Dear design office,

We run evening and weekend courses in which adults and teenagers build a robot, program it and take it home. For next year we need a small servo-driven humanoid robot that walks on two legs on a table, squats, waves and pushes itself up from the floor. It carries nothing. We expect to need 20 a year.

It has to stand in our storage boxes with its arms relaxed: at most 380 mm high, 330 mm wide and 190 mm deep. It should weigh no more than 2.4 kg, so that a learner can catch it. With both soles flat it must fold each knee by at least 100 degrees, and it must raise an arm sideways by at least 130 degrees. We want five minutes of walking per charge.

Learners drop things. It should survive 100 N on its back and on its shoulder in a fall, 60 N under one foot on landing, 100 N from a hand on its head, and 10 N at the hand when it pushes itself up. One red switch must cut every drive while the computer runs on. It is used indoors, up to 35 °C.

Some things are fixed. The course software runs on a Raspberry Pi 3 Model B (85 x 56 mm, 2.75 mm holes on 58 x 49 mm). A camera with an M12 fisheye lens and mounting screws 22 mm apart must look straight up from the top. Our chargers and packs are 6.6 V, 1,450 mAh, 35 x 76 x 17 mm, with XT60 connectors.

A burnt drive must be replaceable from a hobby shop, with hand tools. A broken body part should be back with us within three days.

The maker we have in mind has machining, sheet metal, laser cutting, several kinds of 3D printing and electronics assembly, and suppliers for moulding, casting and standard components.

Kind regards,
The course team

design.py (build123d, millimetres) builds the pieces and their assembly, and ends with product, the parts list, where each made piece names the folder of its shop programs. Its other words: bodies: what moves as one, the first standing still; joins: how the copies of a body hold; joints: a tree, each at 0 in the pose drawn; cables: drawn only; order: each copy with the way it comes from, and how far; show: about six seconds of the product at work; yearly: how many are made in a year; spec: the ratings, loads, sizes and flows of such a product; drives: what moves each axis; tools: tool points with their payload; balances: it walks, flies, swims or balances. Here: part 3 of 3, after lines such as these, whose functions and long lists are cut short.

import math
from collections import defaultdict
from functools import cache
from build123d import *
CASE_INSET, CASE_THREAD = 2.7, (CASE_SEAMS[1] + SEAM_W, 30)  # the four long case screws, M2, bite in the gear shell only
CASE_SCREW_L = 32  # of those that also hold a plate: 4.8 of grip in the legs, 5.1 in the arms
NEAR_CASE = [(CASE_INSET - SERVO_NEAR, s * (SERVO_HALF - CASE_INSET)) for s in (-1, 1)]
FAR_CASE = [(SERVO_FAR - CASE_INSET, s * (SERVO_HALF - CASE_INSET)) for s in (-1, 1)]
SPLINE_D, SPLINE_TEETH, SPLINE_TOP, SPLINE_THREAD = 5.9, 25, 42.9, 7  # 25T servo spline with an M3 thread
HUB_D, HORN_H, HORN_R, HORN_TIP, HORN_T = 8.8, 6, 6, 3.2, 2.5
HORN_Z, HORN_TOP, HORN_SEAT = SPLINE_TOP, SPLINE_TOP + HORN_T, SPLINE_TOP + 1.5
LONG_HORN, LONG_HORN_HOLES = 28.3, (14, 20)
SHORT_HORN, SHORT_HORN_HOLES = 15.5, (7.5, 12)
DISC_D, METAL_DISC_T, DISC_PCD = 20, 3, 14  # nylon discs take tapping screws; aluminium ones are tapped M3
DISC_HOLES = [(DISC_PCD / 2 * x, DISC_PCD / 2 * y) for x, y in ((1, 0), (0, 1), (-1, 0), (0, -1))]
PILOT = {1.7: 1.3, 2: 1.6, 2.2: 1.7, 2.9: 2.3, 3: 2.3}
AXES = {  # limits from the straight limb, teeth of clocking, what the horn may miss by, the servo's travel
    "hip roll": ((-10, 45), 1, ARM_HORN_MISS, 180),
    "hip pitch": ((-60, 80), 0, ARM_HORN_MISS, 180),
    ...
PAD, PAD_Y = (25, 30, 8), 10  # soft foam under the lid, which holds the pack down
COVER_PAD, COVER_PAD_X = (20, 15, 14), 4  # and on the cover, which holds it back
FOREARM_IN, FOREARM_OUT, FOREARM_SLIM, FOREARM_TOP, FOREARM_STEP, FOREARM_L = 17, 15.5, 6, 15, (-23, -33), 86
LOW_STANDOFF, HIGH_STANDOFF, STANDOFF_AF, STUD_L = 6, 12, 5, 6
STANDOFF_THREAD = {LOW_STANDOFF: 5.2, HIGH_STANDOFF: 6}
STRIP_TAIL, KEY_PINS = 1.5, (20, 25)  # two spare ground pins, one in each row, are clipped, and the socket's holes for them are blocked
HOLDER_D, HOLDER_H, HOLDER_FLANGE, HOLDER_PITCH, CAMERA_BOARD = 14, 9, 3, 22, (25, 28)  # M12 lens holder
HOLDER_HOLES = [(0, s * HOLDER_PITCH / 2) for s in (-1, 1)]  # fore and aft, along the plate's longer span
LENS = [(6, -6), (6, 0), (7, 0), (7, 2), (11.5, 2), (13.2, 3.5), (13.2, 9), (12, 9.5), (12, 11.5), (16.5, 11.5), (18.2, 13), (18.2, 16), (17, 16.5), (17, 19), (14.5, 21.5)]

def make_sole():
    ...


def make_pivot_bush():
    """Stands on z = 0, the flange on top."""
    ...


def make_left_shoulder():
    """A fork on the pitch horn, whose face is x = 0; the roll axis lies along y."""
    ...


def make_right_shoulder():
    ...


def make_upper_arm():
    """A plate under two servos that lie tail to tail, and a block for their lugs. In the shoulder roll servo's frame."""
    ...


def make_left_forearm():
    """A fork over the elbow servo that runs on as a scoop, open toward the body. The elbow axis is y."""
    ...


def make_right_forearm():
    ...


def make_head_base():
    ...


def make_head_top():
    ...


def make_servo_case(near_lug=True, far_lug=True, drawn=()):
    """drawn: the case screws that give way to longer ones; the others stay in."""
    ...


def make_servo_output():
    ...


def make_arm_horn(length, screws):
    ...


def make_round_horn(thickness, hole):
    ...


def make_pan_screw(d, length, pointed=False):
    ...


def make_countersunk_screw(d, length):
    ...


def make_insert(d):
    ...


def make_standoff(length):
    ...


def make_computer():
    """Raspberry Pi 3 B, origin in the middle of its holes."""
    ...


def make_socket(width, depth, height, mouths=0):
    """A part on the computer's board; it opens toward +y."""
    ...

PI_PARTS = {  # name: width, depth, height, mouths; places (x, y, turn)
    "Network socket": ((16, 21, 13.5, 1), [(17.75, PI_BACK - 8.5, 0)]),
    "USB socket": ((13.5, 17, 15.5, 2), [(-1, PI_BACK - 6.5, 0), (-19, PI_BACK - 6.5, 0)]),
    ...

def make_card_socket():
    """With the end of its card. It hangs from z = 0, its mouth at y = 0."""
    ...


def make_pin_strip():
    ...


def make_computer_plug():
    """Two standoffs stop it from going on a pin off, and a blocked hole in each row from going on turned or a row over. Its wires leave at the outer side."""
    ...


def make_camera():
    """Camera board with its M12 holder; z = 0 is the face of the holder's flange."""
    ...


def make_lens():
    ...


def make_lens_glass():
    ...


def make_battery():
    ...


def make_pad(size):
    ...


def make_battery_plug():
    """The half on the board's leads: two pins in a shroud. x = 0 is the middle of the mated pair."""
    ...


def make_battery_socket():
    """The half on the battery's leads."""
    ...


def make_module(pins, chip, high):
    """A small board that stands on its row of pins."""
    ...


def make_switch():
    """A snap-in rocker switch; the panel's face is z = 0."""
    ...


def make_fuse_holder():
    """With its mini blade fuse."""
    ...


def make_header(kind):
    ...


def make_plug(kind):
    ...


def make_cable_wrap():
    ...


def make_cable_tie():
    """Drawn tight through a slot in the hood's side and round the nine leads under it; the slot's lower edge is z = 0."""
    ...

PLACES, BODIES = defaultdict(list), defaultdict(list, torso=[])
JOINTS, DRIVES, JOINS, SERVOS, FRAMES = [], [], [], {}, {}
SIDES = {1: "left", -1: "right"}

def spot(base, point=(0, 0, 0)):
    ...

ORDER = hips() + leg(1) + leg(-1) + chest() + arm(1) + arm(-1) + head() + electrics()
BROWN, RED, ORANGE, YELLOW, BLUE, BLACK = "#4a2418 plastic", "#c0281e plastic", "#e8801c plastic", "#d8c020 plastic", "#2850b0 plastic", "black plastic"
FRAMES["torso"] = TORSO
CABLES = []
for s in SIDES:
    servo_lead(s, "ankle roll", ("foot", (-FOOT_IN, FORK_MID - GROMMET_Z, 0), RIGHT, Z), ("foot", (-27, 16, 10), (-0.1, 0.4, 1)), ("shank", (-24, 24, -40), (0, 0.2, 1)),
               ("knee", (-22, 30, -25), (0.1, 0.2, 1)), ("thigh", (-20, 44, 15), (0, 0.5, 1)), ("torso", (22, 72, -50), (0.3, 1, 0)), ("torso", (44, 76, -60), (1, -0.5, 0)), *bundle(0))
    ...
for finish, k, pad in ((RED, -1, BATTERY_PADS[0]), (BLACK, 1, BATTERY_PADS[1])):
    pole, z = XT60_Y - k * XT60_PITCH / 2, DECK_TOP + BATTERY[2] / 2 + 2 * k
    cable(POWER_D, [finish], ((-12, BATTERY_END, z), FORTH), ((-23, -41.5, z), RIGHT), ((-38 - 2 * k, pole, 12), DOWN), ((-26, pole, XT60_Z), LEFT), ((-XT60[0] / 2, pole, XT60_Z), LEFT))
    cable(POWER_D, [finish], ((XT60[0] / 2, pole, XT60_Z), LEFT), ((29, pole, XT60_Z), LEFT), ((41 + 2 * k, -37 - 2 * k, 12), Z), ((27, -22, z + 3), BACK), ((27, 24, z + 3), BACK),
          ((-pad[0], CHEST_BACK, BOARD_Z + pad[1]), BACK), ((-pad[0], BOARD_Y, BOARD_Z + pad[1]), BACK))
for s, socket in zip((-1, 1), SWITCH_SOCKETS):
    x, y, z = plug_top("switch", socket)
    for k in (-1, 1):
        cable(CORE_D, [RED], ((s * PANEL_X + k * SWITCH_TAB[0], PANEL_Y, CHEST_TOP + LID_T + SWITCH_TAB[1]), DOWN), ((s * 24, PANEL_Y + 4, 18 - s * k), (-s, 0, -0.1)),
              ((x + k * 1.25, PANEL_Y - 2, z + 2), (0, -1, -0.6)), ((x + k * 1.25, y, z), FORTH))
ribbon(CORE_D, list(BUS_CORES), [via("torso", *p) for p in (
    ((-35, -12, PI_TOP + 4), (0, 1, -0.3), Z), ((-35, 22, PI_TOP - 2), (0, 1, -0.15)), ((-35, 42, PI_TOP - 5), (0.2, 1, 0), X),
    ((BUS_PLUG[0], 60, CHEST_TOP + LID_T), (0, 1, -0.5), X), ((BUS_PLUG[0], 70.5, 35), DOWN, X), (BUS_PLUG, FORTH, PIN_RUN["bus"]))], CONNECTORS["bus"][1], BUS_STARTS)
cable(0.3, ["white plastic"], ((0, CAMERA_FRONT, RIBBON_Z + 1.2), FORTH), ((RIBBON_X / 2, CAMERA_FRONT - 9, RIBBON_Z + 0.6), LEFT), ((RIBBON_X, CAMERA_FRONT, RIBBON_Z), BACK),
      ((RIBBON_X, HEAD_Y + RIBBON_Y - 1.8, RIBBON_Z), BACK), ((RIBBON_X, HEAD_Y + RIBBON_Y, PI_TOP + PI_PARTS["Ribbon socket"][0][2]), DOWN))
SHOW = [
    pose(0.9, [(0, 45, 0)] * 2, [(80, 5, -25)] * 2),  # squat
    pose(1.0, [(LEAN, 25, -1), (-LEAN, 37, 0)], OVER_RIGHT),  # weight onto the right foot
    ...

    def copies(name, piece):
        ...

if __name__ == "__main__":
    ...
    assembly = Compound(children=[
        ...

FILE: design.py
        *copies("Sole", make_sole()),  # Sole
        *copies("Pivot bush", make_pivot_bush()),  # Pivot bush
        *copies("Left shoulder", make_left_shoulder()),  # Left shoulder
        *copies("Right shoulder", make_right_shoulder()),  # Right shoulder
        *copies("Upper arm", make_upper_arm()),  # Upper arm
        *copies("Left forearm", make_left_forearm()),  # Left forearm
        *copies("Right forearm", make_right_forearm()),  # Right forearm
        *copies("Head base", make_head_base()),  # Head base
        *copies("Head top", make_head_top()),  # Head top
        *copies("Servo", make_servo_case()),  # Servo
        *copies("Servo output", make_servo_output()),  # Servo output
        *copies("Upright servo", make_servo_case(far_lug=False, drawn=tuple(FAR_CASE))),  # Upright servo
        *copies("Upright servo output", make_servo_output()),  # Upright servo output
        *copies("Knee servo", make_servo_case(near_lug=False, drawn=tuple(FAR_CASE))),  # Knee servo
        *copies("Knee servo output", make_servo_output()),  # Knee servo output
        *copies("Arm servo", make_servo_case(drawn=tuple(NEAR_CASE))),  # Arm servo
        *copies("Arm servo output", make_servo_output()),  # Arm servo output
        *copies("Hip servo", make_servo_case()),  # Hip servo
        *copies("Hip servo output", make_servo_output()),  # Hip servo output
        *copies("Shoulder servo", make_servo_case()),  # Shoulder servo
        *copies("Shoulder servo output", make_servo_output()),  # Shoulder servo output
        *copies("Long horn", make_arm_horn(LONG_HORN, LONG_HORN_HOLES)),  # Long horn
        *copies("Short horn", make_arm_horn(SHORT_HORN, SHORT_HORN_HOLES)),  # Short horn
        *copies("Round horn", make_round_horn(HORN_T, PILOT[2.2])),  # Round horn
        *copies("Metal horn", make_round_horn(METAL_DISC_T, 3)),  # Metal horn
        *copies("Computer", make_computer()),  # Computer
        *copies("Network socket", make_socket(*PI_PARTS["Network socket"][0])),  # Network socket
        *copies("USB socket", make_socket(*PI_PARTS["USB socket"][0])),  # USB socket
        *copies("HDMI socket", make_socket(*PI_PARTS["HDMI socket"][0])),  # HDMI socket
        *copies("Micro USB socket", make_socket(*PI_PARTS["Micro USB socket"][0])),  # Micro USB socket
        *copies("Audio socket", make_socket(*PI_PARTS["Audio socket"][0])),  # Audio socket
        *copies("Ribbon socket", make_socket(*PI_PARTS["Ribbon socket"][0])),  # Ribbon socket
        *copies("Card socket", make_card_socket()),  # Card socket
        *copies("Pin strip", make_pin_strip()),  # Pin strip
        *copies("Computer plug", make_computer_plug()),  # Computer plug
        *copies("Processor", make_socket(*PI_PARTS["Processor"][0])),  # Processor
        *copies("Camera", make_camera()),  # Camera
        *copies("Lens", make_lens()),  # Lens
        *copies("Lens glass", make_lens_glass()),  # Lens glass
        *copies("Battery", make_battery()),  # Battery
        *copies("Battery pad", make_pad(PAD)),  # Battery pad
        *copies("Cover pad", make_pad(COVER_PAD)),  # Cover pad
        *copies("Battery plug", make_battery_plug()),  # Battery plug
        *copies("Battery socket", make_battery_socket()),  # Battery socket
        *copies("Logic regulator", make_module(4, 7, 4)),  # Logic regulator
        *copies("Gyro", make_module(8, 4, 1)),  # Gyro
        *copies("Switch", make_switch()),  # Switch
        *copies("Stop switch", make_switch()),  # Stop switch
        *copies("Fuse holder", make_fuse_holder()),  # Fuse holder
        *copies("Pin header", make_header("servo")),  # Pin header
        *copies("Servo plug", make_plug("servo")),  # Servo plug
        *copies("Power header", make_header("power")),  # Power header
        *copies("Power plug", make_plug("power")),  # Power plug
        *copies("Bus socket", make_header("bus")),  # Bus socket
        *copies("Bus plug", make_plug("bus")),  # Bus plug
        *copies("Switch socket", make_header("switch")),  # Switch socket
        *copies("Switch plug", make_plug("switch")),  # Switch plug
        *copies("Cable tie", make_cable_tie()),  # Cable tie
        *copies("Cable wrap", make_cable_wrap()),  # Cable wrap
        *copies("Low standoff", make_standoff(LOW_STANDOFF)),  # Low standoff
        *copies("High standoff", make_standoff(HIGH_STANDOFF)),  # High standoff
        *copies("Pivot insert", make_insert(3)),  # Pivot insert
        *copies("Cover insert", make_insert(3)),  # Cover insert
        *copies("Head insert", make_insert(2.5)),  # Head insert
        *copies("Pivot screw", make_pan_screw(3, 14)),  # Pivot screw
        *copies("Centre screw", make_pan_screw(3, 6)),  # Centre screw
        *copies("Disc screw", make_pan_screw(2.2, 6.5, True)),  # Disc screw
        *copies("Shoulder screw", make_pan_screw(3, 8)),  # Shoulder screw
        *copies("Case screw", make_pan_screw(2, CASE_SCREW_L)),  # Case screw
        *copies("Head screw", make_pan_screw(2.5, 8)),  # Head screw
        *copies("Camera screw", make_pan_screw(2, 8)),  # Camera screw
        *copies("Cover screw", make_pan_screw(3, 8)),  # Cover screw
        *copies("Tapping screw", make_pan_screw(2.9, 9.5, True)),  # Tapping screw
        *copies("Board screw", make_pan_screw(2.9, 8, True)),  # Board screw
        *copies("Horn screw", make_pan_screw(1.7, 6, True)),  # Horn screw
        *copies("Countersunk screw", make_countersunk_screw(3, 12)),  # Countersunk screw
        *copies("Foot lid screw", make_countersunk_screw(2, 8)),  # Foot lid screw
    ])


# ---------------------------------------------------------------- the product
WHITE, CREAM = "#ebe8dc plastic", "#ebe3bf plastic"
SERVO = "MG996R standard servo, 180 degrees, 4.8 to 7.2 V, 0.98 N m and 2.5 A stalled at 6 V"
# The two servos of a thigh or shank butt against each other, and the knee link's bar swings past the lying one's end.
# So these eight are ordered with one lug sawn off and filed flush, to LUG_STUB
UPRIGHT_SERVO, KNEE_SERVO = (f"{SERVO}, the lug {where} trimmed off flush" for where in ("far from its output", "at its output's end"))
STRONG_SERVO = "high-torque standard servo 24 kg cm, 25T, {} degrees, 6 to 7.4 V, 2.35 N m and 4.2 A stalled at 6 V"
COMPUTER = "Raspberry Pi 3 Model B computer 5 V 4 W with microSD card, pins {} and {} clipped".format(*KEY_PINS)
FISHEYE = "fisheye lens 220 degrees M12x0.5"


def made(name, finish=WHITE, material="PLA"):
    return {name: {"folder": name.lower().replace(" ", "_"), "material": material, "finish": finish}}


def bought(name, finish, material, grams, threads=()):
    return {"bought": name, "finish": finish, "material": material, "grams": grams} | ({"threads": list(threads)} if threads else {})


def thread(d, pitch, z0, z1, point=(0, 0), male=False):
    return {"male": male, "d": d, "pitch": pitch, "from": [*point, z0], "to": [*point, z1]}


def bought_servo(piece, name, drawn=(), grams=(50, 5), gear=("brass", "brass C360")):
    return {piece: bought(name, BLACK, "PA6-GF30", grams[0], [thread(2, 0.4, *CASE_THREAD, p) for p in drawn]),
            f"{piece} output": bought(name, *gear, grams[1], [thread(3, 0.5, SPLINE_TOP, SPLINE_TOP - SPLINE_THREAD)])}


PIECES = {}
for white in ("Pelvis", "Chest shell", "Chest lid", "Chest cover", "Apron", "Board tray", "Back cover", "Cross", "Leg frame A", "Leg frame B",
              "Leg plate A", "Leg plate B", "Knee link", "Left foot box", "Right foot box", "Foot lid", "Upper arm"):
    PIECES |= made(white)
PIECES |= made("Left shoulder", CREAM) | made("Right shoulder", CREAM) | made("Right forearm", CREAM) | made("Left forearm", BLACK)
PIECES |= made("Sole", BLACK, "acrylic") | made("Head base", BLACK, "acrylic") | made("Head top", BLACK, "acrylic")
PIECES |= made("Pivot bush", "white plastic", "acetal (POM)") | made("Servo board", "#1e7a34 plastic", "FR4")
PIECES |= bought_servo("Servo", SERVO) | bought_servo("Arm servo", SERVO, NEAR_CASE)
PIECES |= bought_servo("Upright servo", UPRIGHT_SERVO, FAR_CASE) | bought_servo("Knee servo", KNEE_SERVO, FAR_CASE)
for strong, axis in (("Hip servo", "hip roll"), ("Shoulder servo", "shoulder pitch")):
    PIECES |= bought_servo(strong, STRONG_SERVO.format(AXES[axis][-1]), grams=(58, 7), gear=("steel", "steel C45"))

product = {
    "name": "Printed workshop humanoid with 18 servos",
    "yearly": 20,
    "pieces": PIECES | {
        "Long horn": bought("25T single-arm horn 28 mm, 6 mm tall", BLACK, "PA6-GF30", 1),
        "Short horn": bought("25T single-arm horn 15.5 mm, 6 mm tall", "white plastic", "PA6", 0.7),
        "Round horn": bought("25T nylon round horn 20 mm, four plain holes on 14", BLACK, "PA6", 1),
        "Metal horn": bought("25T aluminium round horn 20 mm, 4 x M3 on 14", "aluminium", "aluminium 6061-T6", 2.6, [thread(3, 0.5, HORN_TOP, HORN_TOP - METAL_DISC_T, p) for p in DISC_HOLES]),
        "Computer": bought(COMPUTER, "#3c9a3c paint", "FR4", 18),
        "Network socket": bought(COMPUTER, "steel", "steel DC01", 5),
        "USB socket": bought(COMPUTER, "steel", "steel DC01", 5),
        "HDMI socket": bought(COMPUTER, "steel", "steel DC01", 2),
        "Micro USB socket": bought(COMPUTER, "steel", "steel DC01", 0.3),
        "Audio socket": bought(COMPUTER, BLACK, "PBT-GF30", 0.7),
        "Ribbon socket": bought(COMPUTER, "#d8d0b8 plastic", "PBT-GF30", 0.5),
        "Card socket": bought(COMPUTER, "steel", "steel DC01", 0.7),
        "Pin strip": bought(COMPUTER, BLACK, "PBT-GF30", 3),
        "Computer plug": bought("low-profile socket 2 x 20, 2.54 mm, 3 A, with side-entry wires and polarising keys in {} and {}".format(*KEY_PINS), BLACK, "PBT-GF30", 2),
        "Processor": bought(COMPUTER, BLACK, "bakelite", 0.6),
        "Camera": bought("camera module 3.3 V 5 MP with M12 holder, screws 22 apart", BLACK, "PC", 5,
                         [thread(12, 0.5, HOLDER_H, 0)] + [thread(2, 0.4, 0, -HOLDER_FLANGE - 1, p) for p in HOLDER_HOLES]),
        "Lens": bought(FISHEYE, "black paint", "aluminium 6061-T6", 32, [thread(12, 0.5, LENS[0][1], LENS[1][1], male=True)]),
        "Lens glass": bought(FISHEYE, "clear", "glass", 2),
        "Battery": bought("2S LiFePO4 battery 6.6 V 1450 mAh 30C", "#30282a plastic", "PVC", 82),
        "Battery pad": bought("self-adhesive soft foam pad 25 x 30 x 8", BLACK, "foam", 0.2),
        "Cover pad": bought("self-adhesive soft foam pad 20 x 14 x 15", BLACK, "foam", 0.2),
        "Battery plug": bought("XT60 male connector 30 A, 60 A peak", "#e8c020 plastic", "PA6", 3.5),  # the pair lies in the bay on its leads
        "Battery socket": bought("XT60 female connector 30 A, 60 A peak", "#e8c020 plastic", "PA6", 3.5),
        "Logic regulator": bought("step-up/step-down regulator module, 3 to 16 V in, 5 V 3 A out, with enable", "#1e7a34 paint", "FR4", 3),
        "Gyro": bought("MPU-6050 gyro sensor module 3.3 V", "#20509a paint", "FR4", 2),
        "Switch": bought("snap-in rocker switch 21 x 15, 12 V 16 A", BLACK, "PA6", 4),
        "Stop switch": bought("red snap-in rocker switch 21 x 15, 12 V 16 A", RED, "PA6", 4),
        "Fuse holder": bought("board holder 30 A with mini blade fuse 25 A", BLACK, "PA6", 2),
        "Pin header": bought("shrouded, keyed pin header 1 x 3 for a JR plug, 2.54 mm, 3 A", BLACK, "brass C260", 0.3),
        "Servo plug": bought("JR plug 3-pin, 2.54 mm, 3 A", BLACK, "PA6", 0.4),
        "Power header": bought("JST VH shrouded header 3-pin, 10 A", "white plastic", "brass C260", 1),
        "Power plug": bought("JST VH plug 3-pin, 10 A", "white plastic", "PA6", 1),
        "Bus socket": bought("JST XH header 4-pin, 3 A", "white plastic", "brass C260", 0.4),
        "Bus plug": bought("JST XH plug 4-pin, 3 A", "white plastic", "PA6", 0.4),
        "Switch socket": bought("JST XH header 2-pin, 3 A", "white plastic", "brass C260", 0.2),
        "Switch plug": bought("JST XH plug 2-pin, 3 A", "white plastic", "PA6", 0.2),
        "Cable tie": bought("nylon cable tie 2.5 x 100", "white plastic", "PA6", 0.2),
        "Cable wrap": bought("PVC tape wrap", "#19a88c plastic", "PVC", 0.5),
        "Low standoff": bought("hexagon standoff M2.5 x 6 male-female", "brass", "brass C360", 1.1, [thread(2.5, 0.45, 0, -STUD_L, male=True), thread(2.5, 0.45, LOW_STANDOFF, LOW_STANDOFF - STANDOFF_THREAD[LOW_STANDOFF])]),
        "High standoff": bought("hexagon standoff M2.5 x 12 male-female", "brass", "brass C360", 2, [thread(2.5, 0.45, 0, -STUD_L, male=True), thread(2.5, 0.45, HIGH_STANDOFF, HIGH_STANDOFF - STANDOFF_THREAD[HIGH_STANDOFF])]),
        "Pivot insert": {"bought": "INSERT M3x4"},
        "Cover insert": {"bought": "INSERT M3x4"},
        "Head insert": {"bought": "INSERT M2.5x4"},
        "Pivot screw": {"bought": "ISO7045 M3x14"},
        "Centre screw": {"bought": "ISO7045 M3x6"},
        "Shoulder screw": {"bought": "ISO7045 M3x8"},
        "Disc screw": {"bought": "TAPPING 2.2x6.5"},
        "Case screw": bought(f"long pan-head screw M2 x {CASE_SCREW_L}", "zinc steel", "cold-heading steel C10C", 0.75, [thread(2, 0.4, -CASE_SCREW_L, -CASE_SCREW_L / 2, male=True)]),
        "Head screw": {"bought": "ISO7045 M2.5x8"},
        "Camera screw": {"bought": "ISO7045 M2x8"},
        "Cover screw": {"bought": "ISO7045 M3x8"},
        "Tapping screw": {"bought": "TAPPING 2.9x9.5"},
        "Board screw": {"bought": "TAPPING 2.9x8"},
        "Horn screw": {"bought": "TAPPING 1.7x6"},
        "Countersunk screw": {"bought": "WOOD 3x12"},
        "Foot lid screw": {"bought": "WOOD 2x8"},
    },
    "bodies": dict(BODIES),
    "joins": JOINS,
    "joints": JOINTS,
    "drives": DRIVES,
    "tools": [{"on": f"{side.title()} forearm-1", "at": spot(FRAMES[f"{side} forearm"], (0, 0, -FOREARM_L)), "payload_kg": 0} for side in SIDES.values()],
    "balances": True,
    "cables": CABLES,
    "order": ORDER,
    "show": SHOW,
    "spec": {"grams": 2100, "size": [292, 164, 344], "volts": 6.6,
             "loads": [{"on": "Back cover-1", "newtons": 100, "way": [0, -1, 0]},  # a fall on its back
                       {"on": "Left shoulder-1", "newtons": 100, "way": [-1, 0, 0]},  # a fall on its side
                       {"on": "Sole-1", "newtons": 60, "way": [0, 0, 1]},  # landing on one foot with three times its weight
                       {"on": "Left forearm-1", "newtons": 10, "way": [0, 1, 0]},  # pushing itself up
                       {"on": "Lens-1", "newtons": 100, "way": [0, 0, -1]}]},  # a hand on its head
}
